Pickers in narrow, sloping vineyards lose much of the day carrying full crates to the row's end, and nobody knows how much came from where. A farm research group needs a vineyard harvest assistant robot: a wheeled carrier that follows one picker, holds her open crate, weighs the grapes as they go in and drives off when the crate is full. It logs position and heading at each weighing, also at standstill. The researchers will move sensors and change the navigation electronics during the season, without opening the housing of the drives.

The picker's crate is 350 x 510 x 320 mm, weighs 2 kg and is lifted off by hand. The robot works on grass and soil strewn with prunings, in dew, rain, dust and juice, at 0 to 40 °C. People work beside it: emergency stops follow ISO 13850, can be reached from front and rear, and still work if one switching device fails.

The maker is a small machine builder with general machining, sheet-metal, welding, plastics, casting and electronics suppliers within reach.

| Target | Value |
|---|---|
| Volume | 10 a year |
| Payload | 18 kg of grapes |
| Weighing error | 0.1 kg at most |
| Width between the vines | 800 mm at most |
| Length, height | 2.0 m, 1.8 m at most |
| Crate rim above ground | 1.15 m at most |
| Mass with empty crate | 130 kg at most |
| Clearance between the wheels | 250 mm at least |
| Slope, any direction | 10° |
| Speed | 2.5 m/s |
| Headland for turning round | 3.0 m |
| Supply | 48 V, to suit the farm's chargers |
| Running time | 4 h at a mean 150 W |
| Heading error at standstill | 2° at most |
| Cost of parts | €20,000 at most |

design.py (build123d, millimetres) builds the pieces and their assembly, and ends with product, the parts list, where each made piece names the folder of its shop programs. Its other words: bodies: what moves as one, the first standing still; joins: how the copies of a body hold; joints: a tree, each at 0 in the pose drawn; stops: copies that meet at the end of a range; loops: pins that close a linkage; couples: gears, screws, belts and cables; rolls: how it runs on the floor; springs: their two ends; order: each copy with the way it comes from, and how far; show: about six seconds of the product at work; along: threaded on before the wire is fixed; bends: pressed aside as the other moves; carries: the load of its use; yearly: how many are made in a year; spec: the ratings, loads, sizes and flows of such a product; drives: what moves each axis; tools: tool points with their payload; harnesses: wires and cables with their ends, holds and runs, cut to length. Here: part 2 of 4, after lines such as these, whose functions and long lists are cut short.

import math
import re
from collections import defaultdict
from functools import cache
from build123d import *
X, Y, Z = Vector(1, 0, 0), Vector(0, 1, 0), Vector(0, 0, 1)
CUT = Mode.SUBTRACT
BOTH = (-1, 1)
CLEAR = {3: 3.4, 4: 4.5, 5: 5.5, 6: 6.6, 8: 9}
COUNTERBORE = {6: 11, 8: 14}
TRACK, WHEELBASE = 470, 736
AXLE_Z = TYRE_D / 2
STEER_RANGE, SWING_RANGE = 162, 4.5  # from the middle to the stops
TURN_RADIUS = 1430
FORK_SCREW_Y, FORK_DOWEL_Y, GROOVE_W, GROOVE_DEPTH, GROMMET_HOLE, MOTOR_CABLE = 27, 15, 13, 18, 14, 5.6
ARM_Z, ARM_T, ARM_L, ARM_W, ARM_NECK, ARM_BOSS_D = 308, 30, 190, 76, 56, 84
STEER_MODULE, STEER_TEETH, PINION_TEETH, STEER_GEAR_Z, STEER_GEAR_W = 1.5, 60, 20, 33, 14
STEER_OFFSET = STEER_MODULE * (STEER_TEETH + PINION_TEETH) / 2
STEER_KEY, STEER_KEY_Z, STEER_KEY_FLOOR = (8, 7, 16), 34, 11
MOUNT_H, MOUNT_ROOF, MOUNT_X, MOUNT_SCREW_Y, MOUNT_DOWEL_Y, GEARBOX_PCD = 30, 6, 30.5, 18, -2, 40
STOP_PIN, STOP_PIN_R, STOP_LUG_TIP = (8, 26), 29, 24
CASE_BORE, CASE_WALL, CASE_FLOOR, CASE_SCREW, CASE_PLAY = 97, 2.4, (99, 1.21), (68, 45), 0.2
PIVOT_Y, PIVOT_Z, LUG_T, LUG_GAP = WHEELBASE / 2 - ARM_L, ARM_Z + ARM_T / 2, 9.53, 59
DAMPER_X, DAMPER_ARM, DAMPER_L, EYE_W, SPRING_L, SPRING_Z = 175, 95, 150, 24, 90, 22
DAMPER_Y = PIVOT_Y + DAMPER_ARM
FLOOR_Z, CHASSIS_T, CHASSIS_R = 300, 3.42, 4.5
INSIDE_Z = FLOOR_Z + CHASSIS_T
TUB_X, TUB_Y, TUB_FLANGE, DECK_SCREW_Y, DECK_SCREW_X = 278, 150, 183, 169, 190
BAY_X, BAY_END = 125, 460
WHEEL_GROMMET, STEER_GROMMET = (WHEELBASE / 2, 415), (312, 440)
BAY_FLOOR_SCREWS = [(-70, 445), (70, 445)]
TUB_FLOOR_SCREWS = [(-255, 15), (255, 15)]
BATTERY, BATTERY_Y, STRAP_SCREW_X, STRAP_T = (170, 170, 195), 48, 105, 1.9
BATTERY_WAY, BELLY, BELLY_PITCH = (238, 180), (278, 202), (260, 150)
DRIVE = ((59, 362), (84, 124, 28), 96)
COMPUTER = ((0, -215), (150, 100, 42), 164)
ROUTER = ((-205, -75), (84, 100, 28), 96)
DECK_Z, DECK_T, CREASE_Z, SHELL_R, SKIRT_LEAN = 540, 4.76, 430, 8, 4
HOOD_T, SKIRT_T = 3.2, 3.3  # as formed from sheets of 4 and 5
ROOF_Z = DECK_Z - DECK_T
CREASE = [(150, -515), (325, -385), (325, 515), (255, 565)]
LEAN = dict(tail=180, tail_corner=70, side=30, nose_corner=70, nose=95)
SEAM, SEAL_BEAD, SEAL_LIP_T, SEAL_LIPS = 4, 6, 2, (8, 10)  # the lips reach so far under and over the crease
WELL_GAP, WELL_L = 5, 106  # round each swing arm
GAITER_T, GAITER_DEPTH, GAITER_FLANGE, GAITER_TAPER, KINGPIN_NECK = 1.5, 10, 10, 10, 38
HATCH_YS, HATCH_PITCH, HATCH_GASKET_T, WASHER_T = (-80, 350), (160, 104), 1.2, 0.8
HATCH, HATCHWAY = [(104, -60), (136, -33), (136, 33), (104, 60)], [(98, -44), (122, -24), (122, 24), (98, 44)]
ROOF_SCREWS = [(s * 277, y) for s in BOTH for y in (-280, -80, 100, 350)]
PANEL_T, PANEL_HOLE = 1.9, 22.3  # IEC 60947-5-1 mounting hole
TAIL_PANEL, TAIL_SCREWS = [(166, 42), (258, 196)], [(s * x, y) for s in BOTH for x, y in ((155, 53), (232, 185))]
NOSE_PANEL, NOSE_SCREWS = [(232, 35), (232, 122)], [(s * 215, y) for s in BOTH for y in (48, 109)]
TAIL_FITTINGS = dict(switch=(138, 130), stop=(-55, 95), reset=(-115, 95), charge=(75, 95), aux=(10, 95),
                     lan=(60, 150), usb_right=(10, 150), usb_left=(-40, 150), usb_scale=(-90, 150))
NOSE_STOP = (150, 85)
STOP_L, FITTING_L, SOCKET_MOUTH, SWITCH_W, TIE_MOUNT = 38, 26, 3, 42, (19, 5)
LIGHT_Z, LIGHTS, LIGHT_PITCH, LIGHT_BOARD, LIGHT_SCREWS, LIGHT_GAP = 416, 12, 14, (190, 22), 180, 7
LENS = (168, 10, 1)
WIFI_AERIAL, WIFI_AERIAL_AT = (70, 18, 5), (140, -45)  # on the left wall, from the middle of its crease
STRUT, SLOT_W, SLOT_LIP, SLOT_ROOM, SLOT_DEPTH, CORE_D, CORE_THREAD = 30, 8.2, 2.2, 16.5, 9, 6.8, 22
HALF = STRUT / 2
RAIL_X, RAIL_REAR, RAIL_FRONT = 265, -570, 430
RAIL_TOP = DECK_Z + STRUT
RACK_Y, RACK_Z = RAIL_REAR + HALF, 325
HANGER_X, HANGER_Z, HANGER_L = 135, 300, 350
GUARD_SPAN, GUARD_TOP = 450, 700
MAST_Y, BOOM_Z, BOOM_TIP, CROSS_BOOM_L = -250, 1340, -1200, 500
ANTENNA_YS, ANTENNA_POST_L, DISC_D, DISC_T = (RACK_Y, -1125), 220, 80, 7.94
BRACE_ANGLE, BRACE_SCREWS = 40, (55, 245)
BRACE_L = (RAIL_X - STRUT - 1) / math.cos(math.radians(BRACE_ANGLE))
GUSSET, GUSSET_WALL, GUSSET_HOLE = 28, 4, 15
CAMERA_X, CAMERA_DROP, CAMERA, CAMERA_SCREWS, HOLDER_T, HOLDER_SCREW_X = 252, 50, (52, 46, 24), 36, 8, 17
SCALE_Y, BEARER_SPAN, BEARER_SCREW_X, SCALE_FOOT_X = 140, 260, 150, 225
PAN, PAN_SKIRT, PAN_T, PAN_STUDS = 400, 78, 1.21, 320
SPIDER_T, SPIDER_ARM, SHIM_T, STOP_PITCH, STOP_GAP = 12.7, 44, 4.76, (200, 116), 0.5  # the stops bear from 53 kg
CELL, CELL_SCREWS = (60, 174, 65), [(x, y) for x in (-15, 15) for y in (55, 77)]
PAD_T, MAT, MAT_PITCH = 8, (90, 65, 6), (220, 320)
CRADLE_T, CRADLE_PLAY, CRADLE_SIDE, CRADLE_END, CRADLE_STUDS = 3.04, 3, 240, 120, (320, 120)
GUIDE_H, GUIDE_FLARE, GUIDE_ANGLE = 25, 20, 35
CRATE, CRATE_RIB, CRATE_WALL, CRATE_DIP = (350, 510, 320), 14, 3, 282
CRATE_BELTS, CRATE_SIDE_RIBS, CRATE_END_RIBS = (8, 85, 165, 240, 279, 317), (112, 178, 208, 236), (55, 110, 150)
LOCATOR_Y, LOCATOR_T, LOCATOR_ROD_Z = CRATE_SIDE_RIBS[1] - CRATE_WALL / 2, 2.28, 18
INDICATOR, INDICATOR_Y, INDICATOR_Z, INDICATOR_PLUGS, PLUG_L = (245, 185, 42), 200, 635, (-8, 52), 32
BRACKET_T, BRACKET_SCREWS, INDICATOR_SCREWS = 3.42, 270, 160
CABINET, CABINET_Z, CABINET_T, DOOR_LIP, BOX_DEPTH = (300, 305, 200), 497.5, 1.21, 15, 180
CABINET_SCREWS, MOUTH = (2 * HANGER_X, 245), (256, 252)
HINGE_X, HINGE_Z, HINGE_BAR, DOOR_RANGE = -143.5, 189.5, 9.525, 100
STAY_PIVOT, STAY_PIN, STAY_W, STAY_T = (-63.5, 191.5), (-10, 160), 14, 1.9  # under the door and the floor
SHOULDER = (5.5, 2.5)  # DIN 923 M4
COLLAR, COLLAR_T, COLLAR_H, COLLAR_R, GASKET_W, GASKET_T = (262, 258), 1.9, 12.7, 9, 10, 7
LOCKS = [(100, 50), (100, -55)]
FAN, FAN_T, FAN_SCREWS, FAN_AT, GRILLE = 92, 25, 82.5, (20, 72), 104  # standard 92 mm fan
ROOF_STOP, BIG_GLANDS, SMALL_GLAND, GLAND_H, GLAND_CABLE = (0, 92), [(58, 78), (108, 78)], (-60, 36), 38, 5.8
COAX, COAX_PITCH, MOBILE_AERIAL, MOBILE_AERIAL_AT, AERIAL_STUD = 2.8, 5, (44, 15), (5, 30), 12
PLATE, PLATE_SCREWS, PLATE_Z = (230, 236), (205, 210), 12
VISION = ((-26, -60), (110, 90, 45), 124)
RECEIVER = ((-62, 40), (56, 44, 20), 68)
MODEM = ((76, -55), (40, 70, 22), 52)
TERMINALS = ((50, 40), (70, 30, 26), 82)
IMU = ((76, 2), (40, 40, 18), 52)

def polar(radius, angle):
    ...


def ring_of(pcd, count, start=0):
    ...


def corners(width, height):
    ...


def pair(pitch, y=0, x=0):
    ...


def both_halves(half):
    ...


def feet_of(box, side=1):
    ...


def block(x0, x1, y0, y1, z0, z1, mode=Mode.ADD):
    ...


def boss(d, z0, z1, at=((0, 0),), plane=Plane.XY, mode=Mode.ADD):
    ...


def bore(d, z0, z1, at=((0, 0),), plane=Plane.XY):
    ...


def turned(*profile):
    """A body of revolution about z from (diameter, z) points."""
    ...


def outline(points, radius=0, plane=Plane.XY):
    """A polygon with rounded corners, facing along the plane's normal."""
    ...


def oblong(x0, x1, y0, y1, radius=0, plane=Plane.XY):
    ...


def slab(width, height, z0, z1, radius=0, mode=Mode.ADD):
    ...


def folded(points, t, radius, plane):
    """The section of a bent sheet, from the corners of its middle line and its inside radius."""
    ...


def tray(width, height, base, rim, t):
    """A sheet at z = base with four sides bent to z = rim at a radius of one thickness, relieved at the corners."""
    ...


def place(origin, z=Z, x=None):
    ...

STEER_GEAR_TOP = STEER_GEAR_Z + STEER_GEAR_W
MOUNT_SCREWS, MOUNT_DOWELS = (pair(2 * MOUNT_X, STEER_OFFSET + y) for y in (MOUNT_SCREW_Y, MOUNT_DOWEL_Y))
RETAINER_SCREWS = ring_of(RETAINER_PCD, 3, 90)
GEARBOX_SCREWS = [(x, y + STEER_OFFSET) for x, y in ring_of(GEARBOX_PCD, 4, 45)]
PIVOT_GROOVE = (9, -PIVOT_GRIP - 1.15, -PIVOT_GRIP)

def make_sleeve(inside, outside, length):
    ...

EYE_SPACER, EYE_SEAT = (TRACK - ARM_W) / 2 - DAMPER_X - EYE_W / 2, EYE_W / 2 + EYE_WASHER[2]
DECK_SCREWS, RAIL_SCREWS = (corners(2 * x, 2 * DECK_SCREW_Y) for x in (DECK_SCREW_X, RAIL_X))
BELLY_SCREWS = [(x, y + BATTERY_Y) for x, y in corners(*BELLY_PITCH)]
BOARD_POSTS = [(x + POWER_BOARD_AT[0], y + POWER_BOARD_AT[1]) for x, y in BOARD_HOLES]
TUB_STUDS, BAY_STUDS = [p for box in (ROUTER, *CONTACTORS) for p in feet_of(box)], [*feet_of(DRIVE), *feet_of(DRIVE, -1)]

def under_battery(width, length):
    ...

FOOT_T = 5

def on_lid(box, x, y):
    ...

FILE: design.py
def on_end(box, x):
    return place((x, box[1][1] / 2, box[1][2] / 2), Y, X)


# Standard sockets: width, height, depth
SOCKETS = {"RJ45": (11.9, 6.9, 13), "USB-A": (16, 8, 12), "USB-C": (9, 3.4, 6.5), "SMA": (8, 8, 4), "M12 8": (8.3, 8.3, 9), "XT30": (10.2, 5.2, 6),
           "MR30": (11.7, 5.5, 6), "SB50": (35.5, 16, 15), "JST PHD 8": (9.8, 5, 4.5), "Micro-Fit 2x4": (12.9, 6.9, 6), "JST GH 4": (6.2, 4.2, 3),
           "pluggable 3.81 2": (8.4, 11, 6), "pluggable 3.81 4": (16, 11, 6), "pluggable 3.81 8": (31.3, 11, 6)}
TWO_POLE = "pluggable 3.81 2"
PORTS = {
    "Battery": {"power": ("SB50", place((-55, -BATTERY[1] / 2, 165), -Y, X))},
    "Aux socket": {"loom": ("Micro-Fit 2x4", place((0, 0, -FITTING_L), -Z, X))},
    "Servo drive": {"phases": ("MR30", on_lid(DRIVE, 0, 18)), "signals": ("JST PHD 8", on_lid(DRIVE, 0, 32)),
                    "steering": ("Micro-Fit 2x4", on_lid(DRIVE, 0, -12)), "supply": ("XT30", on_lid(DRIVE, 0, -45)),
                    "can left": ("JST GH 4", on_lid(DRIVE, -28, -45)), "can right": ("JST GH 4", on_lid(DRIVE, 28, -45))},
    "Computer": {"can": ("JST GH 4", on_lid(COMPUTER, -64, -28)), "usb_scale": ("USB-A", on_lid(COMPUTER, -42, -28)), "usb_left": ("USB-A", on_lid(COMPUTER, 6, -28)),
                 "usb_right": ("USB-A", on_lid(COMPUTER, 30, -28)), "lan": ("RJ45", on_lid(COMPUTER, 56, -28)), "router": ("RJ45", on_lid(COMPUTER, -50, 25)),
                 "supply": (TWO_POLE, on_lid(COMPUTER, 46, 25))},
    "Router": {"lan": ("RJ45", on_lid(ROUTER, 0, -25)), "supply": (TWO_POLE, on_lid(ROUTER, 15, 25)), "aerial": ("SMA", on_lid(ROUTER, -25, 25))},
    "Inertial sensor": {"usb": ("USB-C", on_lid(IMU, 0, 0))},
    "Vision computer": {"receiver": ("USB-A", on_lid(VISION, -38, 18)), "supply": (TWO_POLE, on_lid(VISION, 10, 18)), "lan": ("RJ45", on_lid(VISION, 38, 18)),
                        "modem": ("USB-A", on_lid(VISION, 24, -24)), "imu": ("USB-A", on_lid(VISION, 38, -4))},
    "Satellite receiver": {"usb": ("USB-C", on_lid(RECEIVER, 0, 0)), "inner": ("SMA", on_end(RECEIVER, 12)), "outer": ("SMA", on_end(RECEIVER, -10))},
    "Modem": {"usb": ("USB-C", on_lid(MODEM, 0, 0)), "aerial": ("SMA", on_lid(MODEM, 0, 22))},
    "Terminal block": {"supply": ("pluggable 3.81 8", on_end(TERMINALS, 8)), "stop": ("pluggable 3.81 4", on_lid(TERMINALS, -8, -2)),
                       **{name: (TWO_POLE, on_lid(TERMINALS, x, -2)) for name, x in (("vision", -26), ("left fan", 10), ("right fan", 25))}},
}


def cut_socket(plug, mouth):
    width, height, depth = SOCKETS[plug]
    if width == height:
        bore(width, -depth, 0, plane=Plane(mouth))
    else:
        extrude(oblong(-width / 2, width / 2, -height / 2, height / 2, 0, Plane(mouth)), -depth, mode=CUT)


def make_box(box, piece, fins=0):
    """A bought unit in a case with two feet and its sockets; fins run along its front and back."""
    _, (width, depth, height), pitch = box
    with BuildPart() as case:
        slab(width, depth, 0, height, 4)
        slab(pitch + 10, min(depth, 30) - 10, 0, FOOT_T, 3)
        bore(CLEAR[4], 0, FOOT_T, pair(pitch))
        if fins:
            with GridLocations((width - 16) / fins, depth, fins, 2):
                Box(3, 8, 2 * height, mode=CUT)
        for socket in PORTS.get(piece, {}).values():
            cut_socket(*socket)
    return case.part


def make_tie_mount():
    """The tie passes under its bridge along x."""
    side, height = TIE_MOUNT
    with BuildPart() as base:
        slab(side, side, 0, 1.5, 2)
        slab(6, 10, 0, height)
        slab(6, 5, 1.5, height - 1.5, 0, CUT)
    return base.part


# ---------------------------------------------------------------- shell
@cache
def facets(upper):
    """The planes of the eight facets above or below the crease: right tail corner first, tail last; x lies along the crease."""
    points = both_halves(CREASE)
    leans = [LEAN[n] for n in ("tail_corner", "side", "nose_corner", "nose", "nose_corner", "side", "tail_corner", "tail")]
    planes = []
    for a, b, lean in zip(points, [*points[1:], points[0]], leans):
        a, b = Vector(*a, CREASE_Z), Vector(*b, CREASE_Z)
        along = (b - a).normalized()
        rise = lean / (ROOF_Z - CREASE_Z) if upper else -math.tan(math.radians(SKIRT_LEAN))
        planes.append(Plane((a + b) / 2, x_dir=along, z_dir=along.cross(Z) + Z * rise))
    return planes


NOSE, TAIL = facets(True)[3], facets(True)[7]
LIGHT_PLANES = [Plane(facets(False)[k].location * Pos(0, LIGHT_Z - CREASE_Z)) for k in (0, 6)]
LIGHT_HOLES = [((k - (LIGHTS - 1) / 2) * LIGHT_PITCH, 0) for k in range(LIGHTS)]


def shell_body(upper, inset=0, past=-SEAM / 2):
    """The solid inside the facets, from the roof or the floor to so far past the crease, or short of it if negative."""
    way, end = (1, ROOF_Z) if upper else (-1, FLOOR_Z - SKIRT_T)
    with BuildPart() as body:
        block(-500, 500, -700, 700, CREASE_Z - way * 30, end - way * inset)
        for plane in facets(upper):
            split(bisect_by=plane.offset(-inset), keep=Keep.BOTTOM)
        fillet([e for e in body.edges() if way * (e.center().Z - CREASE_Z) > 0], SHELL_R - inset)
        split(bisect_by=Plane.XY.offset(CREASE_Z - way * past), keep=Keep.TOP if upper else Keep.BOTTOM)
    return body.part


def hood_openings():
    """Seen from above: the roof, notched round the tub's flanges, and the windows under the two panels."""
    roof = [(255, -310), (255, -192), (284, -192), (284, -138), (255, -138), (255, 138), (284, 138), (284, 192), (255, 192), (255, 415)]
    return [outline(both_halves(roof), 6), outline(both_halves([(150, -458), (190, -364)]), 8),
            oblong(-NOSE_STOP[0] - 26, -NOSE_STOP[0] + 26, 488, 524, 8)]


def make_hood():
    with BuildPart() as hood:
        add(shell_body(True))
        add(shell_body(True, HOOD_T, 5), mode=CUT)
        for opening in hood_openings():
            extrude(opening, DECK_Z, mode=CUT)
        bore(CLEAR[4], ROOF_Z - HOOD_T - 1, ROOF_Z, ROOF_SCREWS)
        bore(CLEAR[4], -HOOD_T - 1, 1, TAIL_SCREWS, TAIL)
        bore(CLEAR[4], -HOOD_T - 1, 1, NOSE_SCREWS, NOSE)
    return hood.part


def well(margin=0):
    """The opening round a swing arm, which dips into it at full droop; y runs from the kingpin toward the pivot."""
    r, half = (size / 2 + WELL_GAP + margin for size in (ARM_BOSS_D, ARM_W))
    with BuildSketch() as opening:
        with BuildLine():
            Polyline(*both_halves([(r, 0), (half, WELL_L + margin)]))
            CenterArc((0, 0), r, 180, 180)
        make_face()
        fillet(opening.vertices().group_by(Axis.Y)[-1], 6 + margin)
    return opening.sketch


WELLS = [Pos(x, y) * Rot(0, 0, 180 * (y > 0)) for x, y in corners(TRACK, WHEELBASE)]


def skirt_openings():
    return [under_battery(BELLY[0] + 4, BELLY[1] + 4), *(where * well() for where in WELLS)]


def make_well_gaiter():
    """A dish under each well. Its greased collar hugs the kingpin's neck, and its floor follows the arm's swing."""
    floor = -GAITER_DEPTH - GAITER_T
    with BuildPart() as gaiter:
        extrude(well(GAITER_FLANGE), GAITER_T, dir=-Z)
        extrude(well(GAITER_T), -floor, dir=-Z, taper=GAITER_TAPER)
        extrude(well(), GAITER_DEPTH, dir=-Z, taper=GAITER_TAPER, mode=CUT)
        boss(KINGPIN_NECK + 2 * GAITER_T, floor, floor + 4)
        bore(KINGPIN_NECK - 0.6, floor, 0)
    return gaiter.part


def make_seam_seal():
    """A T of sponge rubber: its bead lies between the edges of skirt and hood, and its lips keep them in line."""
    parts = []
    for upper, wall, lip in zip((False, True), (SKIRT_T, HOOD_T), SEAL_LIPS):
        for inset, reach in ((0, SEAL_BEAD / 2), (wall, lip)):
            with BuildPart() as band:
                add(shell_body(upper, inset, 0))
                add(shell_body(upper, wall + SEAL_LIP_T, 5), mode=CUT)
                block(-500, 500, -700, 700, CREASE_Z - reach, CREASE_Z + reach, Mode.INTERSECT)
            parts.append(band.part)
    with BuildPart() as seal:
        add(parts)
    return seal.part


def make_light_lens():
    with BuildPart() as lens:
        slab(*LENS[:2], 0, LENS[2], 3)
    return lens.part


def make_wifi_aerial():
    with BuildPart() as aerial:
        slab(*WIFI_AERIAL[:2], 0, WIFI_AERIAL[2], 4)
    return aerial.part


SKIRT_SCREWS = [*TUB_FLOOR_SCREWS, *((x, s * y) for x, y in BAY_FLOOR_SCREWS for s in BOTH)]


def make_skirt():
    with BuildPart() as skirt:
        add(shell_body(False))
        add(shell_body(False, SKIRT_T, 5), mode=CUT)
        for opening in skirt_openings():
            extrude(opening, FLOOR_Z + 1, dir=Z, mode=CUT)
        bore(CLEAR[4], FLOOR_Z - SKIRT_T, FLOOR_Z, SKIRT_SCREWS)
        for plane in LIGHT_PLANES:
            bore(5.5, -SKIRT_T - 1, 1, LIGHT_HOLES, plane)
            bore(CLEAR[3], -SKIRT_T - 1, 1, pair(LIGHT_SCREWS), plane)
    return skirt.part


def make_tail_panel():
    with BuildPart() as panel:
        extrude(outline(both_halves(TAIL_PANEL), 6), PANEL_T)
        bore(CLEAR[4], 0, PANEL_T, TAIL_SCREWS)
        bore(PANEL_HOLE, 0, PANEL_T, TAIL_FITTINGS.values())
    return panel.part


def make_nose_panel():
    with BuildPart() as panel:
        extrude(outline(both_halves(NOSE_PANEL), 6), PANEL_T)
        bore(CLEAR[4], 0, PANEL_T, NOSE_SCREWS)
        bore(PANEL_HOLE, 0, PANEL_T, [NOSE_STOP])
    return panel.part


def on_brace(side, distance):
    x, y = polar(distance, BRACE_ANGLE)
    return side * (HALF + x), MAST_Y + y


BEARER_YS = [SCALE_Y + s * BEARER_SPAN / 2 for s in BOTH]
DECK_TAPS = ROOF_SCREWS + [(x, y + middle) for middle in HATCH_YS for x, y in corners(*HATCH_PITCH)]


def make_deck_plate():
    with BuildPart() as deck:
        extrude(outline(both_halves([(273, -332), (291, -318), (291, 448), (266, 466)]), 6), DECK_T)
        bore(CLEAR[6], 0, DECK_T, DECK_SCREWS + RAIL_SCREWS)
        bore(CLEAR[6], 0, DECK_T, [on_brace(s, d) for s in BOTH for d in BRACE_SCREWS])
        bore(CLEAR[6], 0, DECK_T, [p for y in BEARER_YS for p in pair(2 * BEARER_SCREW_X, y)])
        bore(CLEAR[8], 0, DECK_T, [(0, MAST_Y)])
        bore(4, 0, DECK_T, DECK_TAPS)
        for y in HATCH_YS:
            extrude(Pos(0, y) * outline(both_halves(HATCHWAY)), DECK_T, mode=CUT)
    return deck.part


def make_hatch():
    """One over the fuses and plugs of the power board, one over the front drives."""
    with BuildPart() as hatch:
        extrude(outline(both_halves(HATCH)), CHASSIS_T)
        bore(CLEAR[4], 0, CHASSIS_T, corners(*HATCH_PITCH))
    return hatch.part


def make_hatch_gasket():
    """Washers in its holes stop the squeeze at a third."""
    with BuildPart() as gasket:
        extrude(outline(both_halves(HATCH)), HATCH_GASKET_T)
        extrude(outline(both_halves(HATCHWAY)), HATCH_GASKET_T, mode=CUT)
        bore(9.2, 0, HATCH_GASKET_T, corners(*HATCH_PITCH))
    return gasket.part


# ---------------------------------------------------------------- frame and mast
def strut_section(slots=4):
    """Outline and round voids (x, y, d) of the profile; its first slot faces +x."""
    floor, lip = HALF - SLOT_DEPTH, HALF - SLOT_LIP
    half_slot = [(HALF, -SLOT_W / 2), (lip, -SLOT_W / 2), (lip, -SLOT_ROOM / 2), (lip - 3, -SLOT_ROOM / 2), (floor, -4.45)]
    slot = [*half_slot, *((x, -y) for x, y in half_slot[::-1])]
    corner = [(HALF - 2 + x, HALF - 2 + y) for x, y in (polar(2, a) for a in (0, 30, 60, 90))]
    points = [Vector(p).rotate(Axis.Z, 90 * k) for k in range(4) for p in (slot if k < slots else []) + corner]
    voids = [(0, 0, CORE_D), *((x, y, 3.6) for x, y in corners(23.2, 23.2)), *((*polar(9.5, 90 * k), 7.5) for k in range(slots, 4))]
    return [(p.X, p.Y) for p in points], voids


CABINET_SCREW_ZS = [CABINET_Z + s * CABINET_SCREWS[1] / 2 for s in BOTH]
RACK_W = 2 * RAIL_X - STRUT
# Length, cross holes (place along it, screw, side of the counterbore or None) and tapped ends
STRUTS = {
    "Deck rail": (RAIL_FRONT - RAIL_REAR, [(HALF, 8, X), *((s * DECK_SCREW_Y - RAIL_REAR, 6, X) for s in BOTH)], ()),
    "Scale bearer": (RACK_W - 2, [], ()),
    "Guard post": (GUARD_TOP - RAIL_TOP, [(GUARD_TOP - RAIL_TOP - HALF, 8, X)], ()),
    "Guard rail": (GUARD_SPAN - STRUT, [], (0, 1)),
    "Upper crossbar": (RACK_W, [(RACK_W / 2, 8, -Y), *((RACK_W / 2 + s * HANGER_X, 6, X) for s in BOTH)], ()),
    "Drop post": (DECK_Z - RACK_Z - HALF, [], (0, 1)),
    "Lower crossbar": (2 * RAIL_X + STRUT, [(HALF, 8, X), (2 * RAIL_X + HALF, 8, X)], ()),
    "Hanger": (HANGER_L, [(RACK_Z - HANGER_Z, 6, -X), *((z - HANGER_Z, 6, X) for z in CABINET_SCREW_ZS)], ()),
    "Front post": (BOOM_Z - DECK_Z, [], (0, 1)),
    "Rear post": (BOOM_Z - RAIL_TOP, [], (0, 1)),
    "Long boom": (MAST_Y + HALF - BOOM_TIP, [(RACK_Y - BOOM_TIP, 8, X), (MAST_Y - BOOM_TIP, 8, None)], ()),
    "Cross boom": (CROSS_BOOM_L, [(CROSS_BOOM_L / 2, 8, X)], ()),
    "Antenna post": (ANTENNA_POST_L, [], (1,)),
}


def profile(z0, z1, slots=4):
    points, voids = strut_section(slots)
    extrude(outline(points, 0, Plane.XY.offset(z0)), z1 - z0)
    for x, y, d in voids:
        bore(d, z0, z1, [(x, y)])


def make_strut(name, slots=4):
    length, holes, ends = STRUTS[name]
    with BuildPart() as strut:
        profile(0, length, slots)
        for z, size, side in holes:
            across = Plane((0, 0, z), z_dir=side or X)
            bore(CLEAR[size], -HALF, HALF, plane=across)
            if side:
                bore(COUNTERBORE[size], HALF - SLOT_DEPTH, HALF, plane=across)
        for end in ends:
            bore(8, end * length, abs(end * length - CORE_THREAD))
    return strut.part


def make_mast_brace():
    with BuildPart() as brace:
        profile(-STRUT, BRACE_L + STRUT)
        mitre = Z.rotate(Axis.Y, BRACE_ANGLE)
        split(bisect_by=Plane((0, 0, 0), z_dir=mitre), keep=Keep.TOP)
        split(bisect_by=Plane((0, 0, BRACE_L), z_dir=mitre), keep=Keep.BOTTOM)
    return brace.part


def make_gusset():
    """Its legs run along x and z."""
    with BuildPart() as gusset:
        side = outline([(0, 0), (GUSSET, 0), (GUSSET, GUSSET_WALL), (GUSSET_WALL, GUSSET), (0, GUSSET)], 0, Plane.XZ)
        extrude(side, GUSSET / 2, both=True)
        block(GUSSET_WALL, GUSSET, -11, 11, GUSSET_WALL, GUSSET, CUT)
        bore(CLEAR[6], 0, GUSSET_WALL, [(GUSSET_HOLE, 0)])
        bore(CLEAR[6], 0, GUSSET_WALL, [(0, GUSSET_HOLE)], Plane.YZ)
    return gusset.part


def make_slot_nut():
    """z = 0 is the face of the profile, x the way of its slot."""
    with BuildPart() as nut:
        extrude(outline(both_halves([(3.95, -0.6), (3.95, -SLOT_LIP), (7.8, -SLOT_LIP), (7.8, -5), (4.8, -8)]), 0, Plane.YZ), 8, both=True)
        bore(6, -8, 0)
    return nut.part


def make_end_cap():
    with BuildPart() as cap:
        slab(STRUT, STRUT, 0, 4, 2)
        boss(CORE_D + 0.1, -8, 0)
    return cap.part


def make_antenna_disc():
    with BuildPart() as disc:
        boss(DISC_D, 0, DISC_T)
        with Locations((0, 0, DISC_T)):
            CounterSinkHole(CLEAR[8] / 2, 9.2, counter_sink_angle=90)
    return disc.part


ANTENNA_BOOT = (42, 0, 9)
ANTENNA_MAGNET = (20, 50, 4)


def make_antenna():
    with BuildPart() as antenna:
        boss(66, 0, 22)
        fillet(antenna.edges().sort_by(Axis.Z)[-1], 10)
        boss(8, 25, ANTENNA_BOOT[0], [ANTENNA_BOOT[1:]], Plane.YZ)
        bore(ANTENNA_MAGNET[1], 0, ANTENNA_MAGNET[2])
    return antenna.part


def make_camera_holder():
    """y is up, and z = 0 lies on the front of the cross boom; two holes suit it to either end."""
    half, foot = CAMERA[0] / 2 + 3, -CAMERA_DROP - CAMERA[1] / 2 - 0.3
    with BuildPart() as holder:
        extrude(oblong(-half, half, foot - 7, HALF, 4, Plane.XY.offset(-HOLDER_T)), HOLDER_T)
        extrude(oblong(-half + 2, half - 2, foot - 6, foot, 2.5), CAMERA[2] + 3)  # shelf under the camera
        for s in BOTH:  # a tongue in the boom's slot keeps it from turning on its screw
            block(s * 2.5, s * 8.5, -3.9, 3.9, 0, 2)
        bore(CLEAR[6], -HOLDER_T, 0, pair(2 * HOLDER_SCREW_X))
        bore(CLEAR[4], -HOLDER_T, 0, pair(CAMERA_SCREWS, -CAMERA_DROP))
        bore(20, -HOLDER_T, 0, [(0, -CAMERA_DROP)])
    return holder.part


def make_camera():
    with BuildPart() as camera:
        slab(*CAMERA[:2], 0, CAMERA[2], 4)
        turned((0, 0), (18, 0), (18, -10), (14, -10), (12, -8), (0, -8))  # lens
        bore(4, 0, 8, pair(CAMERA_SCREWS))
        extrude(oblong(-17, 17, 7, 14, 3, Plane.XY.offset(CAMERA[2])), -2, mode=CUT)  # recess in its back
    return camera.part


def make_cable_strap(bight=None):
    """Round a profile; the bight on -y is so wide and deep for its leads."""
    with BuildPart() as strap:
        for wall, mode in ((1.5, Mode.ADD), (0, CUT)):
            slab(STRUT + 2 * wall, STRUT + 2 * wall, -10, 10, 2 + wall, mode)
            if bight:
                half = bight[0] / 2 + wall
                extrude(oblong(-half, half, -HALF - bight[1] - wall, -HALF + 4, 0.35 * bight[0] + wall), 10, both=True, mode=mode)
    return strap.part


# ---------------------------------------------------------------- scale and crate
SCALE_FEET, PAN_POINTS, STOPS = corners(2 * SCALE_FOOT_X, BEARER_SPAN), corners(PAN_STUDS, PAN_STUDS), corners(*STOP_PITCH)


def spider(tips, hub):
    """A plate with four arms, which brings the corners' load to one end of the cell."""
    with BuildSketch() as plate:
        Rectangle(*hub)
        for x, y in tips[:2]:
            SlotCenterToCenter(2 * math.hypot(x, y), SPIDER_ARM, rotation=math.degrees(math.atan2(y, x)))
    return plate.sketch


def make_scale_base():
    with BuildPart() as base:
        extrude(spider(SCALE_FEET, (130, 190)), SPIDER_T)
        bore(CLEAR[6], 0, SPIDER_T, SCALE_FEET + [(x, -y) for x, y in CELL_SCREWS])
        bore(8, 0, SPIDER_T, STOPS)
    return base.part


def make_weighing_frame():
    with BuildPart() as frame:
        extrude(spider(PAN_POINTS, (224, 190)), SPIDER_T)
        bore(CLEAR[6], 0, SPIDER_T, CELL_SCREWS + PAN_POINTS)
    return frame.part


def make_cell_shim():
    with BuildPart() as shim:
        extrude(oblong(-CELL[0] / 2, CELL[0] / 2, 44, CELL[1] / 2 + 1, 3), SHIM_T)
        bore(CLEAR[6], 0, SHIM_T, CELL_SCREWS)
    return shim.part


def make_load_cell():
    with BuildPart() as cell:
        slab(*CELL[:2], 0, CELL[2])
        bore(50, -CELL[0], CELL[0], pair(36, CELL[2] / 2), Plane.YZ)  # the flexure
        bore(6, CELL[2] - 16, CELL[2], CELL_SCREWS)
        bore(6, 0, 16, [(x, -y) for x, y in CELL_SCREWS])
    return cell.part


def make_scale_pan():
    with BuildPart() as pan:
        tray(PAN, PAN, 0, -PAN_SKIRT, PAN_T)
        bore(6, -PAN_T, 0, PAN_POINTS)
        bore(CLEAR[4], -PAN_T, 0, corners(*CRADLE_STUDS))
    return pan.part


def make_crate_cradle():
    """Four flared guides lead the crate in and hold it by its ribs. They stand on the pan, so all that they bear is weighed"""
    with BuildPart() as cradle:
        for plane, span, width in ((Plane.XZ, CRATE[0], CRADLE_SIDE), (Plane.YZ, CRATE[1], CRADLE_END)):
            wall = (span + CRADLE_T) / 2 + CRADLE_PLAY
            tip = (wall + GUIDE_FLARE, GUIDE_H + GUIDE_FLARE / math.tan(math.radians(GUIDE_ANGLE)))
            extrude(folded(both_halves([tip, (wall, GUIDE_H), (wall, CRADLE_T / 2)]), CRADLE_T, CRADLE_T, plane), width / 2, both=True)
        for s in BOTH:
            extrude(oblong(s * CRADLE_END / 2, s * 140, -85, 85, 15), CRADLE_T, mode=CUT)
        bore(4, 0, CRADLE_T, corners(*CRADLE_STUDS))
    return cradle.part


def make_pan_mat():
    """The crate stands on four of them, clear of the cradle's floor"""
    with BuildPart() as mat:
        slab(*MAT[:2], 0, MAT[2])
    return mat.part


def make_crate():
    width, length, height = CRATE
    inner = (width - 2 * CRATE_RIB, length - 2 * CRATE_RIB)
    rows = [z + dz for z in CRATE_BELTS[:3] for dz in (22, 56)]
    dip = both_halves([(CRATE_SIDE_RIBS[0], CRATE_DIP), (CRATE_SIDE_RIBS[1], height)])
    with BuildPart() as crate:
        slab(*inner, 0, height, 10)
        for z in CRATE_BELTS:
            slab(width, length, z, z + CRATE_WALL, 18)
        extrude(outline([(y, z - CRATE_WALL) for y, z in dip], 0, Plane.YZ), width / 2)
        for y in CRATE_SIDE_RIBS:
            block(0, width / 2, y - CRATE_WALL, y, CRATE_BELTS[0], height)
        block(0, width / 2, 0, CRATE_WALL / 2, CRATE_BELTS[0], CRATE_BELTS[2])
        for x in CRATE_END_RIBS:
            block(x - CRATE_WALL, x, 0, length / 2, CRATE_BELTS[0], height)
        block(0, width, 0, length, 0, height, Mode.INTERSECT)  # one quarter, mirrored at the end
        extrude(outline(dip, 0, Plane.YZ), width, mode=CUT)  # lowered long side
        slab(inner[0] - 2 * CRATE_WALL, inner[1] - 2 * CRATE_WALL, CRATE_WALL, height, 7, CUT)
        extrude(oblong(-48, 48, 246, 276, 8, Plane.XZ), -length, mode=CUT)  # hand hole
        columns = [*range(12, 105, 13), *range(123, 170, 13)]
        with Locations([(inner[0] / 2, y, z) for y in columns for z in rows if y > CRATE_SIDE_RIBS[0] or z < CRATE_BELTS[2]]):
            Box(10, 5, 26, mode=CUT)  # vents, less the name panel
        with Locations([(x, inner[1] / 2, z) for x in (8, 24, 40, 66, 81, 96) for z in rows]):
            Box(5, 10, 26, mode=CUT)
        with Locations([(x, y, 0) for x in range(20, 150, 40) for y in range(40, 220, 75)]):
            Box(6, 50, 10, mode=CUT)  # drains
        mirror(about=Plane.XZ)
        mirror(about=Plane.YZ)
    return crate.part


LOCATOR_X = -18


def make_locator():
    """An angle whose finger carries the locating bolt; x points away from the crate."""
    with BuildPart() as locator:
        middle = LOCATOR_X + LOCATOR_T / 2
        extrude(folded([(11, LOCATOR_T / 2), (middle, LOCATOR_T / 2), (middle, 52)], LOCATOR_T, 2.5, Plane.XZ), 11, both=True)
        for s in BOTH:
            block(-30, 0, s * 6, s * 11, 28, 52, CUT)
        bore(CLEAR[6], 0, LOCATOR_T)
        bore(CLEAR[6], -30, 0, [(0, LOCATOR_ROD_Z)], Plane.YZ)
    return locator.part


def make_locator_grip():
    with BuildPart() as grip:
        slab(9, 18, 0, 30, 4)
        fillet(grip.edges().group_by(Axis.Z)[-1], 3)
        slab(LOCATOR_T - 0.08, 11.92, 0, 22, 0, CUT)
    return grip.part


def make_indicator_bracket():
    with BuildPart() as bracket:
        extrude(oblong(-BRACKET_SCREWS / 2 - 11, BRACKET_SCREWS / 2 + 11, -62, HALF, 5), BRACKET_T)
        bore(CLEAR[6], 0, BRACKET_T, pair(BRACKET_SCREWS) + pair(INDICATOR_SCREWS, INDICATOR_Z - GUARD_TOP + HALF))
    return bracket.part


DISPLAY = (-80, 62, 20, 64)


def make_indicator():
    width, height, depth = INDICATOR
    with BuildPart() as indicator:
        slab(width, height, 0, depth, 10)
        fillet(indicator.edges().group_by(Axis.Z)[-1], 5)
        block(*DISPLAY, depth - 2, depth, CUT)
        for d, keys in ((20, [(-52, -2), (-24, -2), (4, -2), (-48, -36)]), (24, [(-6, -34)]), (48, [(48, -20)])):
            boss(d, depth, depth + 1.2, keys)
        extrude(oblong(-96, -74, -13, 9, 4, Plane.XY.offset(depth)), 1.2)
        boss(16, -height / 2 - 6, -height / 2, [(x, depth / 2) for x in INDICATOR_PLUGS], Plane.XZ)
        bore(12, -height / 2 - 6, -height / 2, [(x, depth / 2) for x in INDICATOR_PLUGS], Plane.XZ)
        bore(6, 0, 11, pair(INDICATOR_SCREWS))
    return indicator.part


def make_display():
    with BuildPart() as display:
        block(*DISPLAY, INDICATOR[2] - 2, INDICATOR[2] - 0.5)
    return display.part


def make_round_plug():
    with BuildPart() as plug:
        turned((0, -5), (12, -5), (12, 0), (16, 0), (16, 9), (13, 9), (13, 26), (9, PLUG_L), (0, PLUG_L))
    return plug.part


# ---------------------------------------------------------------- cabinet
FAN_HOLES = [(FAN_AT[0] + y, FAN_AT[1] + z) for y, z in corners(FAN_SCREWS, FAN_SCREWS)]
FRAME_FACE = BOX_DEPTH + CABINET_T
PLATE_TAPS = [p for box in (VISION, RECEIVER, MODEM, TERMINALS, IMU) for p in feet_of(box)]

def make_cabinet():
    width, height, _ = CABINET
    with BuildPart() as cabinet:
        tray(width, height, 0, BOX_DEPTH, CABINET_T)
        bore(8.7, 0, CABINET_T, corners(*CABINET_SCREWS))
        bore(7.1, 0, CABINET_T, corners(*PLATE_SCREWS))
        bore(FAN - 4, -width, width, [FAN_AT], Plane.YZ)
        bore(CLEAR[4], -width, width, FAN_HOLES, Plane.YZ)
        for d, points in ((PANEL_HOLE, [ROOF_STOP]), (32.3, BIG_GLANDS), (20.3, [SMALL_GLAND]), (12.3, [MOBILE_AERIAL_AT])):
            bore(d, -height, 0, points, Plane.XZ)
        bore(5.4, 0, height, [STAY_PIN], Plane.XZ)
    return cabinet.part


def make_door_frame():
    with BuildPart() as frame:
        slab(*CABINET[:2], 0, CABINET_T, 2)
        slab(*MOUTH, 0, CABINET_T, 6, CUT)
    return frame.part


COLLAR_GAP = 1


def round_the_mouth(width, height):
    for s, mode in ((1, Mode.ADD), (-1, CUT)):
        slab(COLLAR[0] + s * width, COLLAR[1] + s * width, 0, height, COLLAR_R + s * width / 2, mode)


def make_door_collar():
    """Its edge presses into the door's gasket. The weld that closes the gap between its ends isn't drawn"""
    with BuildPart() as collar:
        round_the_mouth(COLLAR_T, COLLAR_H)
        block(-COLLAR_GAP / 2, COLLAR_GAP / 2, -COLLAR[1], 0, 0, COLLAR_H, CUT)
    return collar.part


def make_door_gasket():
    with BuildPart() as gasket:
        round_the_mouth(GASKET_W, GASKET_T)
    return gasket.part


def make_door():
    width, height, depth = CABINET
    with BuildPart() as door:
        tray(width, height, depth, depth - DOOR_LIP, CABINET_T)
        for s in BOTH:  # the lip is notched where it swings past the hinge blocks
            block(-width / 2, CABINET_T - width / 2, s * 140, s * height / 2, depth - DOOR_LIP, depth - 3 * CABINET_T, CUT)
        bore(3.2, -height, height, [(HINGE_X, HINGE_Z)], Plane.XZ)
        bore(5.4, 0, height, [STAY_PIVOT], Plane.XZ)
        bore(PANEL_HOLE, depth - CABINET_T, depth, LOCKS)
    return door.part


def stay_reach(opening):
    """From the stay's pivot on the door to its pin on the cabinet."""
    hinge = Vector(HINGE_X, HINGE_Z)
    return ((Vector(STAY_PIVOT) - hinge).rotate(Axis.Z, opening) + hinge - Vector(STAY_PIN)).length


def make_door_stay():
    """x runs from its pivot toward the pin. The slot's far end stops the door before its lip meets the frame."""
    shut, wide, way = stay_reach(0) - 2, stay_reach(DOOR_RANGE) - 0.1, SHOULDER[0] + 0.2
    with BuildPart() as stay:
        with BuildSketch():
            SlotCenterPoint((wide / 2, 0), (wide, 0), STAY_W)
            SlotCenterPoint(((shut + wide) / 2, 0), (wide, 0), way, mode=CUT)
            Circle(way / 2, mode=CUT)
        extrude(amount=STAY_T)
    return stay.part


HINGE_BLOCK_L = 13


def make_hinge_block():
    with BuildPart() as hinge:
        slab(HINGE_BAR, HINGE_BAR, 0, HINGE_BLOCK_L)
        bore(3, -HINGE_BAR, HINGE_BAR, [(0, HINGE_Z - FRAME_FACE)], Plane.XZ)
    return hinge.part


def make_mounting_plate():
    with BuildPart() as plate:
        slab(*PLATE, 0, DECK_T, 5)
        bore(CLEAR[4], 0, DECK_T, corners(*PLATE_SCREWS))
        bore(4, 0, DECK_T, PLATE_TAPS)
    return plate.part


LOCK_L, CAM_T, CAM_RAMP = CABINET[2] - BOX_DEPTH, 4, 3


def make_lock():
    with BuildPart() as lock:
        turned((18.2, 5), (26, 5), (30, 2), (30, 0), (22, 0), (22, 0.3 - LOCK_L), (14.2, 0.3 - LOCK_L), (14.2, -3), (18.2, -3))
    return lock.part


def make_lock_insert():
    with BuildPart() as insert:
        turned((0, 4), (5, 4), (5, -1), (18, -1), (18, -2.9), (14, -2.9), (14, -LOCK_L), (0, -LOCK_L))
        slab(2.5, 13, -1, 4)  # double bit for the key
        slab(8, 8, -LOCK_L - 2, -LOCK_L)
        bore(6, -LOCK_L - 2, -LOCK_L + 12)
    return insert.part


def make_lock_cam():
    with BuildPart() as cam:
        extrude(oblong(-10, 34, -9, 9, 6), CAM_T)
        slab(8.2, 8.2, 0, CAM_T, 0, CUT)
        for s in BOTH:  # ramps that draw the door in
            extrude(outline([(s * 2, CAM_T), (s * 9, CAM_T), (s * 9, CAM_T - CAM_RAMP)], 0, Plane.YZ.offset(12)), 22, mode=CUT)
    return cam.part


def make_fan():
    with BuildPart() as fan:
        slab(FAN, FAN, 0, FAN_T, 5)
        bore(FAN - 4, 0, FAN_T)
        boss(34, 0, FAN_T)
        with Locations((0, 0, 12)), PolarLocations(30, 7):
            Box(30, 20, 1.5, rotation=(40, 0, 0))
        bore(4.3, 0, FAN_T, corners(FAN_SCREWS, FAN_SCREWS))
    return fan.part


def make_fan_grille():
    with BuildPart() as grille:
        slab(GRILLE, GRILLE, 0, 7, 5)
        chamfer(grille.edges().group_by(Axis.Z)[-1], 2)
        with BuildSketch():
            for radius in range(44, 10, -8):
                Circle(radius)
                Circle(radius - 4.5, mode=CUT)
            for angle in (45, -45):
                Rectangle(GRILLE, 4, rotation=angle, mode=CUT)
        extrude(amount=7, mode=CUT)
        bore(CLEAR[4], 0, 7, corners(FAN_SCREWS, FAN_SCREWS))
        bore(8.5, 3, 7, corners(FAN_SCREWS, FAN_SCREWS))
    return grille.part


def make_gland(thread, height, cable, ways=((0, 0),)):
    with BuildPart() as gland:
        boss(thread + 6, 5, height)
        fillet(gland.edges().sort_by(Axis.Z)[-1], thread / 4)
        hexagon(thread + 8, 0, 5)
        hexagon(thread + 7, 12, height - thread / 3)
        boss(thread, -10, 0)
        bore(thread - 6, -10, height - 12)
        bore(cable, 0, height, ways)
    return gland.part


def make_mobile_aerial():
    with BuildPart() as aerial:
        boss(MOBILE_AERIAL[0], 0, MOBILE_AERIAL[1])
        fillet(aerial.edges().sort_by(Axis.Z)[-1], 6)
        boss(12, -AERIAL_STUD, 0)
    return aerial.part


# ---------------------------------------------------------------- panel fittings: z = 0 is the panel's face
def make_stop_button():
    with BuildPart() as button:
        turned((0, -STOP_L), (21, -STOP_L), (21, -14), (22, -14), (22, 0), (62, 0), (62, 3), (50, 5), (48, 20), (12.2, 20), (12.2, 14), (16.2, 14), (16.2, 7), (0, 7))
    return button.part


def make_stop_head():
    with BuildPart() as head:
        turned((0, 11), (16, 11), (16, 14), (12, 14), (12, 25), (30, 25), (40, 31), (40, 42), (0, 42))
        fillet(head.edges().sort_by(Axis.Z)[-1], 7)
    return head.part


def make_panel_fitting(mouth, plug=None, back=None):
    """A socket, or with a raised middle a push button or a capped socket."""
    with BuildPart() as fitting:
        turned((0, -FITTING_L), (21, -FITTING_L), (21, -14), (22, -14), (22, 0), (29, 0), (29, 3), (26, 5), (21, 5), (21, mouth), (0, mouth))
        if plug:
            cut_socket(plug, Pos(0, 0, mouth))
        if back:
            cut_socket(back, place((0, 0, -FITTING_L), -Z, X))
    return fitting.part


def make_main_switch():
    with BuildPart() as switch:
        slab(SWITCH_W, SWITCH_W, -36, -PANEL_T, 6)
        boss(22, -PANEL_T, 8)
        bore(10.1, -10, 8)
    return switch.part


def make_switch_knob():
    with BuildPart() as knob:
        turned((0, -9.9), (10, -9.9), (10, 8.1), (44, 8.1), (42, 15), (0, 15))
        slab(10, 40, 15, 28, 4)
    return knob.part


CABLE_GRIP = MOTOR_CABLE - 0.3


def make_grommet():
    with BuildPart() as grommet:
        turned((CABLE_GRIP, 3), (GROMMET_HOLE + 3, 3), (GROMMET_HOLE + 5, 0), (GROMMET_HOLE + 0.6, 0), (GROMMET_HOLE + 0.6, -7), (GROMMET_HOLE - 1, -8), (CABLE_GRIP, -8))
    return grommet.part


# ---------------------------------------------------------------- standard parts
HEADS = {"ISO4762": {3: (5.5, 3), 4: (7, 4), 6: (10, 6), 8: (13, 8)}, "ISO7380": {3: (5.7, 1.65), 4: (7.6, 2.2), 5: (9.5, 2.75), 6: (10.5, 3.3), 8: (14, 4.4)},
         "ISO10642": {8: (17.9, 4.96)}, "ISO4017": {6: (10, 4), 8: (13, 5.3)}}
# Bore, outside of the inner ring, outside, width
BEARINGS = {"608": (8, 12.5, 22, 7), "6005": (25, 32, 47, 12), "6202": (15, 21.4, 35, 11), "6903": (17, 21.2, 30, 7), "3206": (30, 42, 62, 23.8)}


def hexagon(across, z0, z1, mode=Mode.ADD):
    extrude(outline(ring_of(across / math.cos(math.pi / 6), 6), 0, Plane.XY.offset(z0)), z1 - z0, mode=mode)


def make_screw(standard, size, length):
    d, high = HEADS[standard][size]
    top = 0 if standard == "ISO10642" else high
    with BuildPart() as screw:
        boss(size, -length, 0)
        if standard == "ISO4017":
            hexagon(d, 0, high)
        else:
            turned(*{"ISO4762": [(0, 0), (d, 0), (d, 0.9 * high), (0.9 * d, high), (0, high)],
                     "ISO7380": [(0, 0), (d, 0), (d, 0.15 * high), (0.85 * d, 0.55 * high), (0.6 * d, high), (0, high)],
                     "ISO10642": [(0, -high), (size, -high), (d, 0), (0, 0)]}[standard])
            hexagon(0.62 * size, top - 0.55 * high, top, CUT)
    return screw.part


def make_shoulder_screw():
    d, length = SHOULDER
    with BuildPart() as screw:
        turned((0, -length - 5), (4, -length - 5), (4, -length), (d, -length), (d, 0), (8.5, 0), (8.5, 2.4), (0, 2.4))
        block(-5, 5, -0.6, 0.6, 1.2, 2.4, CUT)
    return screw.part


def make_nut(size, across, high, collar=0):
    with BuildPart() as nut:
        hexagon(across, 0, high)
        if collar:
            boss(0.9 * across, high, collar)
        bore(size, 0, collar or high)
    return nut.part


def make_shaft_nut():
    with BuildPart() as nut:
        turned((30, 0), (45, 0), (45, 7), (38, 9), (30, 9))
        with PolarLocations(22.5, 4):
            Box(4, 5, 18, mode=CUT)
    return nut.part


def make_clinch_nut(size, shank, outside, high):
    with BuildPart() as nut:
        turned((size, -0.9), (shank, -0.9), (shank, 0), (outside, 0), (outside, high), (size, high))
    return nut.part


def make_bonded_nut():
    with BuildPart() as nut:
        slab(15, 15, 0, 1.2)
        hexagon(7, 0, 4.4)
        bore(4, 0, 4.4)
    return nut.part


def make_hinge_pin():
    with BuildPart() as pin:
        turned((0, 0), (3, 0), (3, 4.8), (3.1, 5), (3, 9.6), (2.6, 10), (0, 10))
    return pin.part


def make_pin(d, length):
    with BuildPart() as pin:
        boss(d, 0, length)
        chamfer(pin.edges().sort_by(Axis.Z)[-1], d / 10)
    return pin.part


def make_key(width, height, length):
    with BuildPart() as key:
        with BuildSketch(Plane.YZ):
            SlotOverall(length, width, rotation=90)
        extrude(amount=height)
    return key.part


def make_clip(groove_d, outside, t):
    """A retaining ring, open toward +x."""
    with BuildPart() as clip:
        add(make_sleeve(groove_d, outside, t))
        block(0, outside, -min(0.42 * groove_d, 4), min(0.42 * groove_d, 4), 0, t, CUT)
    return clip.part


def make_inner_ring(number):
    inside, shoulder, _, width = BEARINGS[number]
    return make_sleeve(inside, shoulder, width)


def make_outer_ring(number):
    _, shoulder, outside, width = BEARINGS[number]
    return make_sleeve(shoulder + 0.1, outside, width)


def make_o_ring(inside):
    with BuildPart() as ring:
        with BuildSketch(Plane.XZ), Locations((inside / 2 + 1, 0)):
            RegularPolygon(1, 8, major_radius=False, rotation=22.5)
        revolve(axis=Axis.Z)
    return ring.part


# ---------------------------------------------------------------- where each copy goes, in the order of assembly
# Every thread in metal that has no lock nut or lock washer is set with medium threadlocker, which is not listed as a join
PLACES, BODIES = defaultdict(list), defaultdict(list, frame=[])
JOINS, JOINTS, STOPS_MET, LOOPS, COUPLES, SPRINGS, BENDS, DRIVES, SLOTTED = [], [], [], [], [], [], [], [], {}
TRAVEL = {"Stator": 110, "Brake": 100, "Circlip 17": 60, "Kingpin": 70, "Pivot pin": 90, "Tyre": 130,
          "Overload stop": 100, "Battery": 250, "Battery strap": 250, "Hood": 120, "Camera holder": 70, "Nut M8": 90, "Nut M6": 25,
          "Lock nut M6": 25, "Lock nut M4": 20, "Cap screw M6x30": 42}
FLIP = Rot(180, 0, 0)
ALONG_X = {s: place((0, 0, 0), s * X, Z) for s in BOTH}


def point(frame, x=0, y=0, z=0):
    return [round(v, 3) for v in (frame * Pos(x, y, z)).position]


def heading(frame, way=Z):
    return [round(v, 6) for v in (frame * Pos(way)).position - frame.position]


def up(points, z, frame=Pos()):
    return [frame * Pos(x, y, z) for x, y in points]


def down(points, z, frame=Pos()):
    return [p * FLIP for p in up(points, z, frame)]


class Bench:
    """A sub-assembly: its steps, and the body that its copies move with."""

    def __init__(self, name, body="frame"):
        self.name, self.body, self.steps = name, body, []

    def copy(self, piece, where, body=None, **joins):
        PLACES[piece].append(where)
        name = f"{piece}-{len(PLACES[piece])}"
        BODIES[body or self.body].append(name)
        JOINS.extend([name, other, kind] for kind, other in joins.items())
        return name

    def step(self, names, way, travel=None):
        piece = names[0].rsplit("-", 1)[0]
        length = re.search(r"x(\d+)$", piece)
        self.steps.append({"put": names, "from": list(way), "travel": travel or TRAVEL.get(piece) or (int(length[1]) + 8 if length else 40)})

    def put(self, piece, where, way=Z, body=None, **joins):
        """One copy, which comes from the given side of its own frame."""
        name = self.copy(piece, where, body, **joins)
        self.step([name], heading(where, way))
        return name

    def by_way_of(self, *moves):
        """The last copy takes these moves instead, from its place outward."""
        self.steps[-1] = {"put": self.steps[-1]["put"], "path": moves}

    def each(self, piece, places, way=Z, body=None, **joins):
        """Like copies that all come from the same side."""
        names = [self.copy(piece, where, body, **joins) for where in places]
        self.step(names, heading(places[0], way))
        return names

    def unit(self, fixed, moving, where, body, way=Z, **joins):
        """The two parts of a bought unit."""
        names = [self.copy(fixed, where, **joins), self.copy(moving, where, body)]
        self.step(names, heading(where, way))
        return names

    def bearing(self, number, where, way, seat, inner_body):
        return self.unit(f"Bearing {number} outer ring", f"Bearing {number} inner ring", where, inner_body, way, press=seat)[1]

    def mount(self, bench, way=Z, travel=100, path=None):
        self.steps.append({"group": bench.name, "steps": bench.steps})
        self.steps.append({"put": ["@" + bench.name], **({"path": path} if path else {"from": list(way), "travel": travel})})

    def strut(self, piece, start, along, side, way):
        """A length of profile, into which slot nuts may be slid before it is fitted."""
        bench = Bench(None, self.body)
        name = bench.put(piece, place(start, along, side))
        bench.name, SLOTTED[name] = f"{name} with its nuts", bench
        self.mount(bench, way, 40)
        return name

    def gusset(self, corner, first, along_first, second, along_second, piece="Gusset"):
        self.put(piece, place(corner, along_second, along_first), X + Z)
        for strut, along, out in ((first, along_first, along_second), (second, along_second, along_first)):
            seat = place(Vector(corner) + along * GUSSET_HOLE, out, along)
            slot_nuts(strut, [seat])
            self.step([self.copy("Button screw M6x12", seat * Pos(0, 0, GUSSET_WALL))], out, 40)


def slot_nuts(strut, seats):
    """Each nut slides in from the strut's far end, the deepest first."""
    piece, number = strut.rsplit("-", 1)
    bench, along = SLOTTED[strut], heading(PLACES[piece][int(number) - 1])
    for seat in seats:
        bench.step([bench.copy("Slot nut", place(seat.position, heading(seat), along))], along, STRUTS[piece][0] if piece in STRUTS else BRACE_L)
    depth = lambda step: PLACES["Slot nut"][int(step["put"][0].split("-")[1]) - 1].position.dot(Vector(along))
    bench.steps[1:] = sorted(bench.steps[1:], key=depth)


def joint(name, on, frame, axis=Z, kind="hinge", **more):
    """A joint, and the body of the same name that it moves."""
    JOINTS.append({"name": name, "type": kind, "on": on, "moves": name, "at": point(frame), "axis": heading(frame, axis), **more})


def stop_button(bench, name, face, sheet):
    base, head = bench.unit("Stop button", "Stop head", face, name)
    bench.put("Panel nut M22", face * Pos(0, 0, -sheet) * FLIP)
    joint(name, "frame", face, kind="slide", range=[-4, 0], holds_by=[base, head])
    STOPS_MET.extend({"joint": name, "at": at, "between": [base, head]} for at in (-4, 0))


CORNERS = {"front left": (-1, 1), "front right": (1, 1), "rear right": (1, -1), "rear left": (-1, -1)}
END = {1: Pos(), -1: Rot(0, 0, 180)}


def arm_frame(sx, sy):
    return Pos(sx * TRACK / 2, sy * WHEELBASE / 2, ARM_Z) * END[-sy]


def steered(sx, sy):
    """The wheel's angle from straight ahead: all four axles point at the middle of the turn."""
    return round(-sy * math.degrees(math.atan2(WHEELBASE / 2, TURN_RADIUS - sx * TRACK / 2)))


def kingpin_frame(sx, sy):
    return Pos(sx * TRACK / 2, sy * WHEELBASE / 2, ARM_Z) * Rot(0, 0, steered(sx, sy)) * END[sx]


def wheel_frame(sx, sy):
    return Pos(sx * TRACK / 2, sy * WHEELBASE / 2, AXLE_Z) * Rot(0, 0, steered(sx, sy)) * ALONG_X[sx]


def motor_frame(sx, sy):
    return Pos(sx * TRACK / 2, sy * (WHEELBASE / 2 - STEER_OFFSET), ARM_Z + ARM_T + MOUNT_H) * END[-sx]


def build_chassis(robot):
    tub, bays = robot.put("Chassis tub", Pos()), {}
    robot.each("Clinch nut M6", down(DECK_SCREWS + RAIL_SCREWS, ROOF_Z - CHASSIS_T), press=tub)
    robot.each("Clinch nut M6", up(BELLY_SCREWS, INSIDE_Z), press=tub)
    robot.each("Clinch nut M4", up(TUB_FLOOR_SCREWS, INSIDE_Z), press=tub)
    robot.each("Stud M4x15", up(TUB_STUDS, FLOOR_Z), -Z, press=tub)
    robot.each("Standoff M3x12", up(BOARD_POSTS, FLOOR_Z), -Z, press=tub)
    for sy in (1, -1):
        bays[sy] = robot.put("Chassis bay", END[sy], Y, weld=tub)  # TIG fillets
        for x in (-BAY_X, BAY_X - CHASSIS_T):
            JOINS.append([robot.put("Bay gusset", END[sy] * Plane.YZ.offset(x).location, X, weld=tub), bays[sy], "weld"])
        robot.each("Clinch nut M4", up(BAY_FLOOR_SCREWS, INSIDE_Z, END[sy]), press=bays[sy])
        robot.each("Stud M4x15", up(BAY_STUDS, FLOOR_Z, END[sy]), -Z, press=bays[sy])
        robot.put("Damper bar", Pos(0, sy * DAMPER_Y, PIVOT_Z + DAMPER_L) * ALONG_X[1], weld=bays[sy])
        lugs = [sx * TRACK / 2 + x for sx in BOTH for x in (-LUG_GAP / 2 - LUG_T, LUG_GAP / 2)]
        robot.each("Pivot lug", [END[sy] * Plane.YZ.offset(x).location for x in lugs], X, weld=tub)
    robot.each("Stud M4x15", up(feet_of(COMPUTER), FLOOR_Z), -Z, press=bays[-1])
    for sx, sy in CORNERS.values():
        robot.each("Grommet", [Pos(sx * BAY_X, sy * y, z) * ALONG_X[sx] for y, z in (WHEEL_GROMMET, STEER_GROMMET)], press=bays[sy])


def build_swing_arm(robot, corner, sx, sy):
    swing, steer, pinion_body, top, rod = (f"{corner} {n}" for n in ("swing", "steering", "pinion", "damper", "damper rod"))
    a, k, m = arm_frame(sx, sy), kingpin_frame(sx, sy), motor_frame(sx, sy)
    bench = Bench(f"{corner} arm", swing)
    arm = bench.put("Swing arm", a)
    for s in BOTH:
        bench.put("Pivot bush", a * Pos(s * ARM_NECK / 2, ARM_L, ARM_T / 2) * ALONG_X[s], press=arm)
    inner = bench.bearing("3206", a, -Z, arm, steer)
    bench.put("Bearing retainer", a * Pos(0, 0, -PANEL_T), -Z)
    bench.each("Button screw M4x10", down(RETAINER_SCREWS, -PANEL_T, a))
    bench.put("Kingpin", k, -Z, steer, press=inner)
    bench.put("Key 8x7x16", k * Pos(STEER_KEY_FLOOR, 0, STEER_KEY_Z), X, steer)
    bench.by_way_of(heading(k, 6 * X), [0, 0, 40])
    bench.put("Gear case floor", a * Pos(0, 0, ARM_T))
    gear = bench.put("Steering gear", k, Z, steer)
    bench.put("Shaft nut", k * Pos(0, 0, STEER_GEAR_TOP), Z, steer)
    stop_pin = bench.put("Stop pin", k * Pos(0, sx * sy * STOP_PIN_R, ARM_T + MOUNT_H - 1) * FLIP, -Z, steer, press=gear)

    drive = Bench(f"{corner} steering drive", swing)
    keyed = m * Rot(0, 0, (180 - steered(sx, sy) * STEER_TEETH) / PINION_TEETH)
    seat = keyed * Pos(0, 0, STEER_GEAR_Z - 1 - ARM_T - MOUNT_H)
    lug = drive.put("Motor mount", a * Pos(0, 0, ARM_T))
    motor = [drive.copy("Steering motor", m), drive.copy("Steering motor shaft", keyed, pinion_body)]
    drive.step(motor, Z)
    drive.each("Cap screw M4x14", down(GEARBOX_SCREWS, ARM_T + MOUNT_H - MOUNT_ROOF, a))
    pinion = drive.put("Steering pinion", seat, -Z, pinion_body)
    drive.put("Large washer M4", seat * FLIP, Z, pinion_body)
    drive.put("Button screw M4x10", seat * FLIP * Pos(0, 0, 1), Z, pinion_body)
    bench.each("Dowel 5x20", up(MOUNT_DOWELS, ARM_T - 10, a), press=arm)
    bench.mount(drive)
    bench.each("Cap screw M6x40", up(MOUNT_SCREWS, ARM_T + MOUNT_H, a))
    bench.put("Gear case", a)
    bench.by_way_of([0, 0, 40], heading(a, -100 * Y))
    for s in BOTH:
        bench.put("Button screw M4x10", a * Pos(s * (ARM_W / 2 + CASE_WALL), *CASE_SCREW) * ALONG_X[s])

    eye = Pos(sx * DAMPER_X, sy * DAMPER_Y, PIVOT_Z)
    high, low = eye * Pos(0, 0, DAMPER_L) * ALONG_X[sx], eye * ALONG_X[-sx]
    pivot = Pos(sx * (TRACK / 2 + LUG_GAP / 2 + LUG_T), sy * PIVOT_Y, PIVOT_Z) * ALONG_X[sx]
    bench.put("Eye spacer", low * Pos(0, 0, -EYE_W / 2 - EYE_SPACER))
    bench.put("Eye sleeve", low * Pos(0, 0, -EYE_W / 2))
    parts = (("Damper", eye, top), ("Damper rod", eye, rod), ("Coil spring", eye * Pos(0, 0, SPRING_Z), top))
    damper = [bench.copy(piece if sy > 0 else f"Rear {piece.lower()}", where, body) for piece, where, body in parts]
    bench.step(damper, -sx * X)
    bench.put("Washer M8", low * Pos(0, 0, EYE_W / 2))
    bench.put("Cap screw M8x50", low * Pos(0, 0, EYE_SEAT))
    robot.mount(bench, sy * Y)
    robot.put("Pivot pin", pivot)
    robot.put("E-clip 9", pivot * Pos(0, 0, PIVOT_GROOVE[1]), -X)
    robot.put("Eye sleeve", high * Pos(0, 0, -EYE_W / 2))
    robot.each("Washer M8", [high * Pos(0, 0, z) for z in (-EYE_SEAT, EYE_W / 2)], X)
    robot.put("Cap screw M8x40", high * Pos(0, 0, EYE_SEAT))

    joint(swing, "frame", Pos(sx * TRACK / 2, sy * PIVOT_Y, PIVOT_Z), sy * X, range=[-SWING_RANGE, SWING_RANGE])
    joint(top, "frame", eye * Pos(0, 0, DAMPER_L), X)
    joint(rod, top, eye, kind="slide")
    joint(steer, swing, k, range=[s * STEER_RANGE - steered(sx, sy) for s in BOTH])
    joint(pinion_body, swing, m)
    LOOPS.append({"between": [rod, swing], "at": point(eye), "axis": list(X)})
    STOPS_MET.extend({"joint": swing, "at": s * SWING_RANGE, "between": damper[:2]} for s in BOTH)
    STOPS_MET.extend({"joint": steer, "at": s * STEER_RANGE - steered(sx, sy), "between": [stop_pin, lug]} for s in BOTH)
    SPRINGS.append({"copy": damper[2], "from": [rod, point(eye, z=SPRING_Z)], "to": [top, point(eye, z=SPRING_Z + SPRING_L)]})
    COUPLES.append({"follows": pinion_body, "drive": steer, "ratio": -STEER_TEETH / PINION_TEETH, "between": [pinion, gear]})
    # 0.32 N m at 3000 rpm through 30:1 and 3:1, at 80 % in all
    DRIVES.append({"joint": steer, "by": motor, "rated": 23, "peak": 45, "speed": 200})
